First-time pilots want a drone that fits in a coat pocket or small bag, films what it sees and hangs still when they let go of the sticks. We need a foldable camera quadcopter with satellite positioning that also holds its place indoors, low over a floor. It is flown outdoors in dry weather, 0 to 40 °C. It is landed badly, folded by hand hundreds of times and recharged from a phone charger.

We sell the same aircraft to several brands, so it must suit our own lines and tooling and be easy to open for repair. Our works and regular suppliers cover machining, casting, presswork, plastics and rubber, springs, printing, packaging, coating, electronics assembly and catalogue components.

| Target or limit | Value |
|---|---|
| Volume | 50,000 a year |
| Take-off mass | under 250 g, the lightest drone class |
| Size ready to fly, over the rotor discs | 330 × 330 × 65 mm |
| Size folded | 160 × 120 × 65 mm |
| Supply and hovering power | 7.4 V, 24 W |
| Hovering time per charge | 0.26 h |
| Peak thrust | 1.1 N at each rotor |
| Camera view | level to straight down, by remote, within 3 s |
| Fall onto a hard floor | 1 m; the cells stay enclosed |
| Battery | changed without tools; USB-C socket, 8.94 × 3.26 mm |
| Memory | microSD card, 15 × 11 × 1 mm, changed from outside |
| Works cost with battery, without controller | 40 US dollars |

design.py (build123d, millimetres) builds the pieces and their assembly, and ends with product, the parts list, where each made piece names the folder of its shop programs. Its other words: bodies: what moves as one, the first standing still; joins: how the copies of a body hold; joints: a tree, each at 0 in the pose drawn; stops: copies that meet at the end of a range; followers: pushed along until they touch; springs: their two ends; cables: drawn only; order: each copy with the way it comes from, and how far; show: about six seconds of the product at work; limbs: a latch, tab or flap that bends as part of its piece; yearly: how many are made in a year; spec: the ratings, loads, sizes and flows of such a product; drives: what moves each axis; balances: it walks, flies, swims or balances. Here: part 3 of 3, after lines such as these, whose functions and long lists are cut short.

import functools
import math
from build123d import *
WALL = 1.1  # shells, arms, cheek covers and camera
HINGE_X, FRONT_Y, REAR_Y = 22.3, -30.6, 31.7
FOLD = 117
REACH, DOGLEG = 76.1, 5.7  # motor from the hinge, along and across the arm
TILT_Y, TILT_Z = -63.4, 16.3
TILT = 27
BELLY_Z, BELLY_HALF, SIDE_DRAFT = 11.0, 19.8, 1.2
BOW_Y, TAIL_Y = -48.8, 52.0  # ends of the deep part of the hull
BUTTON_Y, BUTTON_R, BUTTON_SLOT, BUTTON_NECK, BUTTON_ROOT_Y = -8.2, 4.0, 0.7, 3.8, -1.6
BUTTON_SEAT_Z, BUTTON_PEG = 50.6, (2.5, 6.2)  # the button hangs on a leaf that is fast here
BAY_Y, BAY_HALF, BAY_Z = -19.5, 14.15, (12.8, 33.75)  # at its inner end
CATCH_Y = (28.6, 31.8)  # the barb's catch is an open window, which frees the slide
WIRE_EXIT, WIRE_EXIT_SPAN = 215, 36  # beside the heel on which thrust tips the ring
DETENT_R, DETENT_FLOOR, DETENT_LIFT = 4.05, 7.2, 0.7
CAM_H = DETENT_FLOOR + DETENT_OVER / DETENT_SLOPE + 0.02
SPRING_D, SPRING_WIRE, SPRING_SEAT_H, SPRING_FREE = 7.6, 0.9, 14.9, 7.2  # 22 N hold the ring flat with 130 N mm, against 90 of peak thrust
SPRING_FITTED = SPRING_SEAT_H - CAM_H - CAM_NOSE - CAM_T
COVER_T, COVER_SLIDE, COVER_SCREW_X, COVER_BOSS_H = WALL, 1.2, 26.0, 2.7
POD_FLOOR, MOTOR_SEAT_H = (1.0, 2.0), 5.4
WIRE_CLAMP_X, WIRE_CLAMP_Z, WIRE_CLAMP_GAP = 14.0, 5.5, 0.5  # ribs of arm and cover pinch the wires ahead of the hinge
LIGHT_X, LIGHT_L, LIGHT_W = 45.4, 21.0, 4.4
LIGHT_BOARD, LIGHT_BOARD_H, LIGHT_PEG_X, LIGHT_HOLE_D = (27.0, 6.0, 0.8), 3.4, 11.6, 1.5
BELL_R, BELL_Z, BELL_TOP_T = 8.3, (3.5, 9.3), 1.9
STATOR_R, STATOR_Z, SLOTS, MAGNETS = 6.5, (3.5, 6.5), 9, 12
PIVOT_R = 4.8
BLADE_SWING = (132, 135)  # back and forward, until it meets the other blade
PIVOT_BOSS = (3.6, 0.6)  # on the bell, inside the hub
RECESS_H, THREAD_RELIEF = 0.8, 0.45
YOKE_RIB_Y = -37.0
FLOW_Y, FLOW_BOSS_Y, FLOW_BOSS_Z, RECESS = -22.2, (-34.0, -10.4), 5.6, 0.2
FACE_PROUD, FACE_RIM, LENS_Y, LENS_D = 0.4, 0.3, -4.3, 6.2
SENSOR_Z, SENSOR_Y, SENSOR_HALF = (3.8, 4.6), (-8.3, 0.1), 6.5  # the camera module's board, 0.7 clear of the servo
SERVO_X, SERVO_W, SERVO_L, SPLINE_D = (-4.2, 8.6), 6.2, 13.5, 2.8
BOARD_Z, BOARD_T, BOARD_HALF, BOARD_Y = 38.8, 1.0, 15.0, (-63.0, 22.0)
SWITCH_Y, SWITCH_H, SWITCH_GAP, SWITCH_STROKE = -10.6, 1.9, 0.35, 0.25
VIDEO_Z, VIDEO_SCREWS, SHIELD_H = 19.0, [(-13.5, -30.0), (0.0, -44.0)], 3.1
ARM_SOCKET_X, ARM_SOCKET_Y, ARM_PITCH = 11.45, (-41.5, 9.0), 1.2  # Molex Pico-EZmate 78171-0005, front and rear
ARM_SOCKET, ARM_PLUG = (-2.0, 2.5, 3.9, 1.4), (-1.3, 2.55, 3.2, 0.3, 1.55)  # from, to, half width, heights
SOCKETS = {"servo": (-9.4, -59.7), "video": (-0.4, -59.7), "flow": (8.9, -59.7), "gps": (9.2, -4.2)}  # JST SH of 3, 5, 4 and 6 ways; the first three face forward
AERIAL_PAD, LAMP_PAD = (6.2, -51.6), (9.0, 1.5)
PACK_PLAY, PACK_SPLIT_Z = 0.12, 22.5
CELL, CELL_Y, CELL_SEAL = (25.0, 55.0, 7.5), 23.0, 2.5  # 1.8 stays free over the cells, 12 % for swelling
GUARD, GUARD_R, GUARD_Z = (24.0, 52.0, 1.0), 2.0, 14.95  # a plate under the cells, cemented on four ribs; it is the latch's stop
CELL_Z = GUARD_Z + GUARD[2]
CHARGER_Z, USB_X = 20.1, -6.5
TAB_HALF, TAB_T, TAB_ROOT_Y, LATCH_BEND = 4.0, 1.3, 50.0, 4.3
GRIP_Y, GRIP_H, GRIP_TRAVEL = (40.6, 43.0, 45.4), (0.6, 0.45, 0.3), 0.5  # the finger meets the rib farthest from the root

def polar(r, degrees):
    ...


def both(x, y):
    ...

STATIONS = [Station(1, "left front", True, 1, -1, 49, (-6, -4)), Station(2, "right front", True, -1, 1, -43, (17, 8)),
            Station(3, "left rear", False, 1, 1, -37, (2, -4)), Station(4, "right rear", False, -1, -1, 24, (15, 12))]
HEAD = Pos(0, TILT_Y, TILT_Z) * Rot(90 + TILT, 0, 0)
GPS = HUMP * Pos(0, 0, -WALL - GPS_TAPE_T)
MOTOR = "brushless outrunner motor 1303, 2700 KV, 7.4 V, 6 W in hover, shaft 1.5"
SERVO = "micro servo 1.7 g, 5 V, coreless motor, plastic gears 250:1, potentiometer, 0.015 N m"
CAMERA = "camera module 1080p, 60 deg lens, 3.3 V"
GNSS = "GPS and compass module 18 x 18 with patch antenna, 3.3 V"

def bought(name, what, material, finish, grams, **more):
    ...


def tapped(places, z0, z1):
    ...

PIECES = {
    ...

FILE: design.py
    **bought("Motor bell", MOTOR, "steel", "nickel", 2.2, threads=tapped(both(PIVOT_R, 0), BELL_Z[1] + PIVOT_BOSS[1] - THREAD_RELIEF, BELL_Z[1] - BELL_TOP_T)),
    **bought("Motor magnets", MOTOR, "NdFeB", "nickel", 0.95),
    **bought("Servo case", SERVO, "plastic", "#2040a0 plastic", 1.6),
    **bought("Servo output", SERVO, "acetal", "white plastic", 0.1),
    **bought("Camera module", CAMERA, "plastic", "black plastic", 1.2),
    **bought("Camera lens", CAMERA, "glass", "clear", 0.05),
    **bought("GPS patch", GNSS, "ceramic", "#d8c8a0 plastic", 3.4),
    **bought("GPS board", GNSS, "FR4", "#1c6030 plastic", 1.2),
    **bought("Flow module", "optical flow sensor module 10 x 14, 3.3 V, I2C", "FR4", "black plastic", 0.6),
    **bought("Video board", "video encoder and 5 GHz transmitter module with microSD socket, 5 V 1.2 W", "FR4", "#1c6030 plastic", 2.8),
    **bought("Memory card", "microSD card", "plastic", "black plastic", 0.25),
    **bought("Battery plug", "keyed blade battery connector, 4 blades at 2.0 pitch, right angle, with locating ears, 14 A", "nylon and plated brass", "black plastic", 1.1),
    **bought("Charger board", "2S lithium protection and USB-C charger module (HY2120, IP2326) with thermistor and blade socket, 7.4 V 15 A", "FR4", "#1c6030 plastic", 2.4),
    **bought("Cell", "lithium polymer pouch cell 752555, 3.7 V, 1000 mAh, 15 C, protected by the module that its tabs are soldered to", "lithium polymer", "aluminium", 21.0),
    **bought("Arm socket", "Molex Pico-EZmate header 78171-0005, 5 ways at 1.2 pitch, keyed", "LCP and plated bronze", "black plastic", 0.06),
    **bought("Arm plug", "Molex Pico-EZmate plug 78172-0005 with crimped contacts, 5 ways at 1.2 pitch, keyed", "nylon and plated bronze", "white plastic", 0.06),
    "Motor screw": {"bought": "ISO7045 M1.6x4", "finish": "blackened steel"},  # with a dry nylon locking patch; driven to 0.025 N m, 14 MPa on the ABS
    "Short screw": {"bought": "TAPPING 1.4x4", "finish": "blackened steel"},
    "Shell screw": {"bought": "TAPPING 1.4x5", "finish": "blackened steel"},
    "Hinge screw": {"bought": "TAPPING 1.4x8", "finish": "blackened steel"},
}


def xyz(place, x=0.0, y=0.0, z=0.0):
    return [round(v, 3) for v in (place * Pos(x, y, z)).position]


def way(place, x, y, z):
    return [round(v, 5) for v in (place * Pos(x, y, z)).position - place.position]


def copies(name, first, count=1):
    return [f"{name}-{first + k}" for k in range(count)]


UP, DOWN = [0, 0, 1], [0, 0, -1]
bodies = {"frame": ["Hull-1"],
          "camera": ["Camera front-1", "Camera back-1", "Faceplate-1", "Camera module-1", "Camera lens-1", "Pivot bush-1", "Servo case-1", *copies("Shell screw", 11, 2)],
          "pack": ["Battery case-1", "Battery lid-1", "Cell guard-1", *copies("Cell", 1, 2), *copies("Cell pad", 1, 2), "Charger board-1"]}
joints, stops, followers, springs, drives, cables = [], [], [], [], [], []

joins = [["Faceplate-1", "Camera front-1", "glue"], ["Camera module-1", "Camera front-1", "glue"], ["Camera lens-1", "Camera module-1", "glue"], ["Flow module-1", "Belly tray-1", "glue"], ["Power button-1", "Top shell-1", "glue"],
         ["Battery plug-1", "Main board-1", "solder"], ["Belly tray-1", "Hull-1", "snap"],  # the hooks snap past their ledges and then stand clear
         ["GPS tape-1", "Top shell-1", "glue"], ["GPS patch-1", "GPS tape-1", "glue"], ["Tray pad-1", "Belly tray-1", "glue"], ["Tray pad-1", "Hull-1", "glue"],  # the foam's own adhesive
         ["Cell pad-1", "Battery case-1", "glue"], ["Cell pad-2", "Battery lid-1", "glue"],
         ["Cell guard-1", "Battery case-1", "glue"],  # solvent cement
         ["Cell-1", "Cell guard-1", "glue"], ["Cell-2", "Cell-1", "glue"], ["Heat spreader-1", "Video board-1", "glue"],  # double-sided tape 0.1, under the spreader a thermal one
         *([rubber, piece, "snap"] for rubber in copies("Damper", 1, 2) for piece in ("Belly tray-1", "Hull-1")),  # pulled through both holes by the tail
         ["Memory card-1", "Video board-1", "press"],  # the socket's push-push catch holds it
         ["Battery lid-1", "Battery case-1", "weld"]]  # ultrasonic
arm_steps, hinge_steps, blade_steps, stowed = [], [], [], {}

for s in STATIONS[::-1]:  # the rear arms fold first
    n, name = s.n, s.name
    arm_copy = f"{name.capitalize()} arm-1"
    cover = f"Arm cover {'A' if s.hand > 0 else 'B'}-{2 - s.front}"
    blades = copies(f"Blade {'A' if s.spin > 0 else 'B'}", 1 if s.front else 3, 2)
    fixed = [f"Motor base-{n}", f"Motor stator-{n}", f"Motor winding-{n}", *copies("Motor bearing", 2 * n - 1, 2)]
    turning = [f"Motor bell-{n}", f"Motor magnets-{n}"]
    motor_bolts, blade_bolts, legs = copies("Motor screw", 3 * n - 2, 3), copies("Blade screw", 2 * n - 1, 2), copies("Leg", n, s.front)
    bodies[f"{name} arm"] = [arm_copy, cover, f"Light window-{n}", f"Light board-{n}", f"Shell screw-{n}", *fixed, *motor_bolts, *legs]
    bodies[f"{name} rotor"] = turning + blade_bolts
    bodies[f"{name} cam"] = [f"Detent cam-{n}"]
    joins += [[leg_copy, arm_copy, "glue"] for leg_copy in legs]
    joins += [[bolt, turning[0], "glue"] for bolt in blade_bolts]  # thread locker that a driver can undo
    joins += [[f"Arm socket-{n}", "Main board-1", "solder"], [f"Arm plug-{n}", f"Arm socket-{n}", "press"]]
    # stowed, both blades point back along the arm and a little away from the body
    stowed[name] = {f"{name} rotor": round((s.heading + s.hand * 72 - s.rotor) * s.spin % 360, 1)}
    for k, blade_copy in enumerate(blades):
        bodies[f"{name} blade {k + 1}"] = [blade_copy]
        stowed[name][f"{name} blade {k + 1}"] = (1 - 2 * k) * 90 * s.hand - s.swing[k]
        joints.append({"name": f"{name} blade {k + 1}", "type": "hinge", "on": f"{name} rotor", "moves": f"{name} blade {k + 1}", "at": xyz(s.pivots[k]), "axis": UP, "range": sorted(s.spin * end - s.swing[k] for end in (-BLADE_SWING[0], BLADE_SWING[1])), "holds_by": "load"})  # flung out by the spin
    behind = name.replace("front", "rear")
    before = {**stowed[behind], f"{behind} fold": FOLD} if s.front else {}
    joints[:0] = [{"name": f"{name} fold", "type": "hinge", "on": "frame", "moves": f"{name} arm", "at": xyz(s.arm, z=DETENT_FLOOR), "axis": [0, 0, -s.hand], "range": [0, FOLD],
                   "after": {**before, **stowed[name]}, "holds_by": [f"Detent cam-{n}", arm_copy], "lifted": True},
                  {"name": f"{name} detent", "type": "slide", "on": "frame", "moves": f"{name} cam", "at": xyz(s.arm, z=DETENT_FLOOR), "axis": UP, "range": [-0.1, round(DETENT_FLOOR + DETENT_LIFT - CAM_H + 0.1, 2)]},
                  {"name": f"{name} rotor", "type": "hinge", "on": f"{name} arm", "moves": f"{name} rotor", "at": xyz(s.motor, z=BELL_Z[0]), "axis": [0, 0, s.spin]}]
    stops += [{"joint": f"{name} fold", "at": at, "between": [arm_copy, "Hull-1"]} for at in (0, FOLD)]
    followers.append({"joint": f"{name} detent", "between": [f"Detent cam-{n}", arm_copy], "toward": -1})
    springs.append({"copy": f"Detent spring-{n}", "from": [f"{name} cam", xyz(s.arm, z=SPRING_SEAT_H - SPRING_FITTED)], "to": ["frame", xyz(s.arm, z=SPRING_SEAT_H)]})
    # 2700 rpm/V gives 3.5 mN m an ampere: 2.3 A for good, 3 A peak; 13,000 rpm with blades
    drives.append({"joint": f"{name} rotor", "by": [f"Motor stator-{n}", f"Motor bell-{n}"], "rated": 0.008, "peak": 0.01, "speed": 78000})
    arm_steps += [{"group": f"{name} cover", "steps": [{"put": [cover]}, {"put": [f"Light window-{n}"], "from": UP, "travel": 10}]},
                  {"group": f"{name} arm", "steps": [
                      {"put": [arm_copy]}, {"put": fixed + turning, "from": UP, "travel": 15}, {"put": motor_bolts, "from": DOWN, "travel": 25},
                      {"put": [f"Light board-{n}"], "from": DOWN, "travel": 20}, {"put": [f"@{name} cover"], "path": [way(s.arm, -COVER_SLIDE, 0, 0), [0, 0, -20]]},
                      {"put": [f"Shell screw-{n}"], "from": DOWN, "travel": 20}, *({"put": [leg_copy], "from": DOWN, "travel": 15} for leg_copy in legs)]}]
    hinge_steps += [{"put": [copy], "from": UP, "travel": 45} for copy in (f"Hinge shim-{n}", f"@{name} arm", f"Detent cam-{n}", f"Detent spring-{n}")]
    blade_steps += [{"put": blades, "from": UP, "travel": 30}, {"put": blade_bolts, "from": UP, "travel": 30}]

# The camera clears the ground by 5.7 level and by 1.8 at the least; the controller levels it for take-off and landing
joints += [{"name": "camera tilt", "type": "hinge", "on": "frame", "moves": "camera", "at": [0, TILT_Y, TILT_Z], "axis": [1, 0, 0], "range": [-TILT, 90 - TILT]},
           {"name": "pack", "type": "slide", "on": "frame", "moves": "pack", "at": [0, CELL_Y, PACK_SPLIT_Z], "axis": [0, 1, 0], "range": [0, TAIL_Y - BAY_Y + 3], "comes_out": True,
            "after": {"latch": LATCH_BEND}, "holds_by": ["Battery case-1", "Hull-1"]}]
stops.append({"joint": "pack", "at": 0, "between": ["Battery case-1", "Hull-1"]})
drives.append({"joint": "camera tilt", "by": ["Servo output-1", "Servo case-1"], "rated": 0.008, "peak": 0.015, "speed": 45})


# Supply rails
#   VBAT  7.4 V, 3.3 A hovering, 12 A peak: two cells, protection board, blade plug; switched off, only U5's few microamperes flow
#   +5V   0.6 A: step-down converter U5, switched on by the button SW1 and held by the processor
#   +3V3  0.15 A: regulator U6
#   VM    7.4 V, 12 A peak: inner plane of the main board, behind the switch Q2, which conducts only while +3V3 is up
# Loads
#   four motors   VM    sensorless drivers U11 to U14, which the processor sets up over I2C (3 A limit) and watches by FG and nFAULT;
#                       sockets J11 to J14, three 28 AWG FEP wires through each hinge
#   four lights   +5V   transistor Q1, two 30 AWG wires beside them, in the same plug
#   tilt servo    +5V   socket J2, three-core lead through the pivot bush; its potentiometer is inside
#   video board   +5V   socket J3, five-core lead; it feeds the camera by a micro-coax lead through the pivot bush, and sends on 5 GHz
#   flow module   +3V3  socket J4, four-core lead
#   GPS, compass  +3V3  socket J5, six-core lead
#   stop: a command over the 2.4 GHz radio U4 raises DRVOFF on all drivers; the button cuts VM; pulling the pack isolates everything
def cable(d, finish, *runs):
    """A cable through runs of (body, points); its direction at each point follows its neighbours."""
    spots = [(body, Vector(*p)) for body, points in runs for p in points]
    through = []
    for k, (body, p) in enumerate(spots):
        before, after = spots[max(k - 1, 0)][1], spots[min(k + 1, len(spots) - 1)][1]
        heading = sum((v.normalized() / v.length for v in (p - before, after - p) if v.length), Vector()).normalized()
        through.append([body, [round(v, 2) for v in p], [round(v, 3) for v in heading]])
    cables.append({"d": d, "finish": finish, "through": through})


WIRE_Z = BOARD_Z + BOARD_T + 0.95  # where the wires leave an arm's plug
for s in STATIONS:
    for pin, colour in enumerate(("black", "#c0281e", "#e0c020", "#c0281e", "black")):
        k = 7 - pin if pin > 2 and s.hand < 0 else pin  # the light board isn't handed: in a mirrored arm its plus pad is the outer one
        angle = WIRE_EXIT + 6.6 * (k - 2)
        if k < 3:  # motor wires go round the outer side of the post
            y, (r, z) = DOGLEG + (k - 1) * 0.85, ((4.8, 5.5), (4.8, 4.75), (4.15, 5.1))[k]
            run = [(REACH - 4.1, y, MOTOR_SEAT_H + STATOR_Z[0] - 0.9), (REACH - 4.9, y, 6.2), (REACH - 7.5, y, 4.9), (REACH - 11, y + 0.3, 5.2 + 0.3 * (1 - k)), *((x, 4.0 + r, z + 1.8) for x in (58, 45, 27)), (19, 8.6 - 0.7 * k, 6.5),
                   *((WIRE_CLAMP_X + dx, 8.6 - 0.7 * k, WIRE_CLAMP_Z) for dx in (1, -1)), (8, 7.0 - 0.7 * k, z + 0.3), (4.6, r + 0.1, z + 0.15),
                   *((*polar(r, a), z) for a in (70, 95, 120, 145, 170, angle - 18)), (*polar(r + 0.05, angle - 6), z), (*polar(5.5, angle), z + 0.45)]
        else:  # light wires round the inner side
            z = 4.8 + 0.7 * (k - 3)
            run = [(LIGHT_X - LAMP_PAD[0], DOGLEG + (2 * k - 7) * LAMP_PAD[1], LIGHT_BOARD_H + LIGHT_BOARD[2]), (LIGHT_X - LAMP_PAD[0] + 0.2, DOGLEG + (2 * k - 7) * LAMP_PAD[1] - 0.7 * (k - 3), 6.4 + 0.8 * (k - 3)),
                   (33, 3.0, 7.4 + 0.9 * (k - 3)), (26, 2.9, 7.2 + 0.9 * (k - 3)), (19, 0.7 * k + 1.0, 6.5),
                   *((WIRE_CLAMP_X + dx, 0.7 * k + 1.0, WIRE_CLAMP_Z) for dx in (1, -1)), (7.5, 3.8, z + 0.2), *((*polar(4.5, a), z) for a in (38, 0, -35, -65, -90, angle + 20)), (*polar(4.7, angle + 6), z), (*polar(5.5, angle), z + 0.45)]
        run += [(*polar(5.65, angle), height) for height in (7.2, 10.4)]
        # from the hinge by a bow of slack to the plug
        pin_y = xyz(s.socket, y=(pin - 2) * ARM_PITCH)[1]
        lane = round((ARM_SOCKET_Y[not s.front] - pin_y) / ARM_PITCH) + 2
        z = WIRE_Z + 1.2 + 0.65 * lane
        if s.front:
            bow = [(17.2 + 0.3 * k, FRONT_Y + 3.6 + 0.5 * k, z + 1.7), (15.6, FRONT_Y + 0.5, z + 1.8), (16.0, FRONT_Y - 4, z + 0.9), (17.2, pin_y + 2.6, z)]
        else:
            y = REAR_Y + 0.75 * (lane - 2)
            bow = [(17.3, y - 1.8, 25.6), (16.8, y, 29), (16.6, y, 35), (15.9, y - 2.6, 39 + 0.5 * lane), (15.8, REAR_Y - 9, z - 1.0), (16.2, pin_y + 3.6, z - 0.2)]
        rest = [*bow, (17.0, pin_y + 0.5, (z + WIRE_Z) / 2), (15.6, pin_y, WIRE_Z + 0.1), (ARM_SOCKET_X + ARM_PLUG[1], pin_y, WIRE_Z)]
        cable(0.65 if k < 3 else 0.55, colour + " rubber", (f"{s.name} arm", [s.on_arm(*p).position for p in run]), ("frame", [(s.side * x, y, z) for x, y, z in rest]))


def to_socket(name):
    """From the bow forward under the main board, and round its front edge into a socket; plugged once the board is screwed down."""
    x, y = SOCKETS[name]
    top = BOARD_Z + BOARD_T
    return [(0.8 * x, -45.6, 34.6), (0.8 * x, -49, 37.1), (0.85 * x, -55, 37.4), (x, -62, 37.7), (x, -66.5, 38.1), (x, -68.3, top + 0.1), (x, -66.3, top + 1.5), (x, y - 2.6, top + 1.5)]


for lift, start, end in ((0.6, [(SERVO_X[0], 0.6, 0)], [(-4.5, -28, 12.5), (-5, -25.2, 18), (-8, -24.6, 23), (-13, -28, 28), (-13.6, -38, 30.5), (-11.5, -44, 32), *to_socket("servo")]),
                         (-0.6, [(-3, LENS_Y - 2, SENSOR_Z[0] - 0.7), (-4.8, LENS_Y - 1.2, 2.2), (-6, -3.2, 0.4), (-7.6, -1, 0)], [(-2, -29, 12.5), (-2, -25.2, 17.5), (-2.5, -25.6, 23.5), (-3.5, -28.6, 24.2), (-4, -29.4, VIDEO_Z + 2.4)])):
    lane = -15.0 - lift
    cable(1.0, "black rubber", ("camera", [(HEAD * Pos(*p)).position for p in start + [(-9.8, lift, 0), (-13.1, lift, 0)]]),
          ("frame", [(lane, TILT_Y + 3.4, TILT_Z + lift - 0.3), (lane, TILT_Y + 7.5, 12.5), (lane, -50, 9.7), (lane + 0.2, -42, 9.4), (lane + 0.4, YOKE_RIB_Y + 0.3 + lift / 2, 9.4), (lane + 3.6, -34.4 + lift, 9.4), (-5.6 - lift, -33.0 + lift, 10.0), *end]))
cable(1.4, "white rubber", ("frame", [(-14, -39, VIDEO_Z + 2), (-14, -40, 24.5), (-12.4, -44, 27), (-6, -44.8, 28.2), (-1.2, -44.8, 30.8), *to_socket("video")]))
cable(1.2, "white rubber", ("frame", [(1, FLOW_Y - 6, 10.4), (1.6, -27.4, 13), (1.5, -25.9, 18), (2.2, -26.6, 23), (7, -29, 27), (13.8, -30, 29), (14.8, -38, 30.5), (12.5, -44, 31.8), *to_socket("flow")]))
cable(1.5, "white rubber", ("frame", [xyz(GPS, 6, -9, -4.4), (7.4, 3, 48.4), (10.6, -5, 48.9), (12.5, -15, 47.5), (11.5, -22, 46), (8, -24.5, 45.6), (4.8, -21.5, 45.8), (4.8, -14, 46.8), (6.6, -7.8, 47.6), (9.0, -4.5, 45.8), (*SOCKETS["gps"], BOARD_Z + BOARD_T)]))  # long enough to be plugged with the top shell lifted
cable(0.7, "#909090 rubber", ("frame", [(*AERIAL_PAD, BOARD_Z + BOARD_T), (6.2, -52.4, 43), (5.4, -57, 44.6), (1, -62.5, 44.4), (-7, -63.5, 44.2), (-16, -63, 43.6)]))  # radio aerial, a quarter wave with its end free
cable(0.8, "#909090 rubber", ("frame", [(9, -44.4, VIDEO_Z + 0.8), (9.4, -44.8, 22.5), (12.5, -46, 24), (15, -46, 27), (15.4, -46, 30.5)]))  # video aerial, likewise
for x, cell_z, colour in ((-9, CELL_Z + CELL[2] / 2, "black"), (-1, CELL_Z + CELL[2] / 2, "white"), (1, CELL_Z + 1.5 * CELL[2], "white"), (9, CELL_Z + 1.5 * CELL[2], "#c0281e")):
    tab_y, high = CELL_Y - CELL[1] / 2, cell_z > CHARGER_Z + 1
    bend = [(x, tab_y - 2.6, cell_z - 0.9), (x, tab_y - 4.2, cell_z - 3.6)] if high else [(x, tab_y - 1.6, cell_z - 0.9), (x, tab_y - 3.4, cell_z - 0.8)]
    cable(1.5, colour + " rubber", ("pack", [(x, tab_y, cell_z), *bend, (x, tab_y - 4.4, CHARGER_Z + 0.8 * high)]))

VIEW = way(HEAD, 0, 0, 1)
BEHIND = way(HEAD, 0, 0, -1)
order = [
    {"group": "lid", "steps": [{"put": ["Battery lid-1"]}, {"put": ["Cell pad-2"], "from": DOWN, "travel": 15}]},
    {"group": "pack", "steps": [{"put": ["Battery case-1"]}, *({"put": [copy], "from": UP, "travel": 25} for copy in ("Cell guard-1", "Cell pad-1", "Cell-1", "Cell-2", "Charger board-1", "@lid"))]},
    *arm_steps,
    {"group": "servo", "steps": [{"put": ["Servo case-1", "Servo output-1"]}, {"put": ["Servo hub-1"], "from": [1, 0, 0], "travel": 10}]},
    {"group": "face", "steps": [{"put": ["Camera front-1"]}, {"put": ["Camera module-1", "Camera lens-1"], "from": BEHIND, "travel": 20}, {"put": ["Faceplate-1"], "from": VIEW, "travel": 10}]},
    {"group": "head", "steps": [{"put": ["Camera back-1"]}, *({"put": [copy], "from": VIEW, "travel": 20} for copy in ("@servo", "Pivot bush-1", "@face")), {"put": copies("Shell screw", 11, 2), "from": BEHIND, "travel": 25}]},
    {"group": "tray", "steps": [{"put": ["Belly tray-1"]}, {"put": ["Flow module-1", "Tray pad-1"], "from": UP, "travel": 20}, {"put": copies("Damper", 1, 2), "from": DOWN, "travel": 15}, {"put": ["@head"], "from": UP, "travel": 25},
                                {"put": ["Left cheek cover-1", "Right cheek cover-1"], "from": UP, "travel": 20}, {"put": copies("Short screw", 1, 2), "from": UP, "travel": 20}]},
    {"group": "main board", "steps": [{"put": ["Main board-1"]}, {"put": copies("Arm socket", 1, 4), "from": UP, "travel": 10}, {"put": ["Battery plug-1"], "from": DOWN, "travel": 10}]},
    {"group": "top", "steps": [{"put": ["Top shell-1"]}, {"put": ["Power button-1", "GPS tape-1"], "from": DOWN, "travel": 35}, {"put": ["GPS patch-1", "GPS board-1"], "from": DOWN, "travel": 35}]},
    {"put": ["Hull-1"]}, {"put": ["@tray"], "from": DOWN, "travel": 35},
    {"put": ["Video board-1"], "from": UP, "travel": 30}, {"put": copies("Short screw", 3, 2), "from": UP, "travel": 35}, {"put": ["Heat spreader-1"], "from": UP, "travel": 30},
    *hinge_steps,
    {"put": ["@main board"], "from": UP, "travel": 35}, {"put": copies("Short screw", 5, 4), "from": UP, "travel": 20}, {"put": copies("Arm plug", 1, 4), "from": UP, "travel": 10},
    {"put": ["Nose strip-1"], "from": UP, "travel": 15}, {"put": ["@top"], "from": UP, "travel": 35},
    {"put": copies("Hinge screw", 1, 4), "from": DOWN, "travel": 50},  # they catch while the springs are still slack, and draw the shell shut in its collars
    {"put": copies("Shell screw", 5, 6), "from": DOWN, "travel": 50},
    *blade_steps,
    {"put": ["Memory card-1"], "from": [1, 0, 0], "travel": 25}, {"put": ["@pack"], "from": [0, 1, 0], "travel": 80}]

LATCH_FLEX_Y, BUTTON_FLEX_Y = TAB_ROOT_Y - (TAB_ROOT_Y - GRIP_Y[0]) / 3, 0.2
TURNS = 3 * 360
spun = lambda turns: {f"{s.name} rotor": turns for s in STATIONS}
show = [{"move": {**spun(TURNS), "camera tilt": -TILT}, "seconds": 1.0, "steady": True}, {"move": {**spun(2 * TURNS), "camera tilt": 90 - TILT}, "seconds": 1.2, "steady": True},
        {"move": {**{f"{s.name} rotor": 3 * TURNS + stowed[s.name][f"{s.name} rotor"] for s in STATIONS}, "camera tilt": 0}, "seconds": 1.2},
        {"move": {joint: value for pose in stowed.values() for joint, value in pose.items() if "blade" in joint}, "seconds": 0.7},
        *({"move": {f"{s.name} fold": FOLD for s in STATIONS if s.front == front}, "seconds": 1.1} for front in (False, True))]

product = {
    "name": "Folding GPS camera quadcopter", "yearly": 50000, "pieces": PIECES, "bodies": bodies, "joins": joins, "joints": joints, "stops": stops,
    "followers": followers, "springs": springs, "drives": drives, "cables": cables, "order": order, "show": show,
    "balances": True,  # in flight, on the thrust of its rotors; on the ground it stands on four feet
    "limbs": [{"name": "latch", "of": "Battery case-1", "box": [[-TAB_HALF - 0.3, CATCH_Y[0] + 0.1, BELLY_Z - 1], [TAB_HALF + 0.3, LATCH_FLEX_Y, GUARD_Z - 0.2]], "at": [0, LATCH_FLEX_Y, BELLY_Z + TAB_T / 2], "axis": [-1, 0, 0], "range": [0, LATCH_BEND]},
              {"name": "button", "of": "Power button-1", "box": [[-BUTTON_R - 0.3, BUTTON_Y - BUTTON_R - 0.3, BOARD_Z], [BUTTON_R + 0.3, BUTTON_FLEX_Y, 55]], "at": [0, BUTTON_FLEX_Y, BUTTON_SEAT_Z - WALL / 2], "axis": [1, 0, 0],
               "range": [0, round(math.degrees((SWITCH_GAP + SWITCH_STROKE) / (BUTTON_FLEX_Y - SWITCH_Y)), 1)]}],  # the gap, then the switch's own stroke
    "spec": {"grams": 168, "volts": 7.4, "watts": 24, "run_hours": 0.26,
             "loads": [{"on": f"Motor base-{s.n}", "newtons": 1.1, "way": UP} for s in STATIONS]},
}
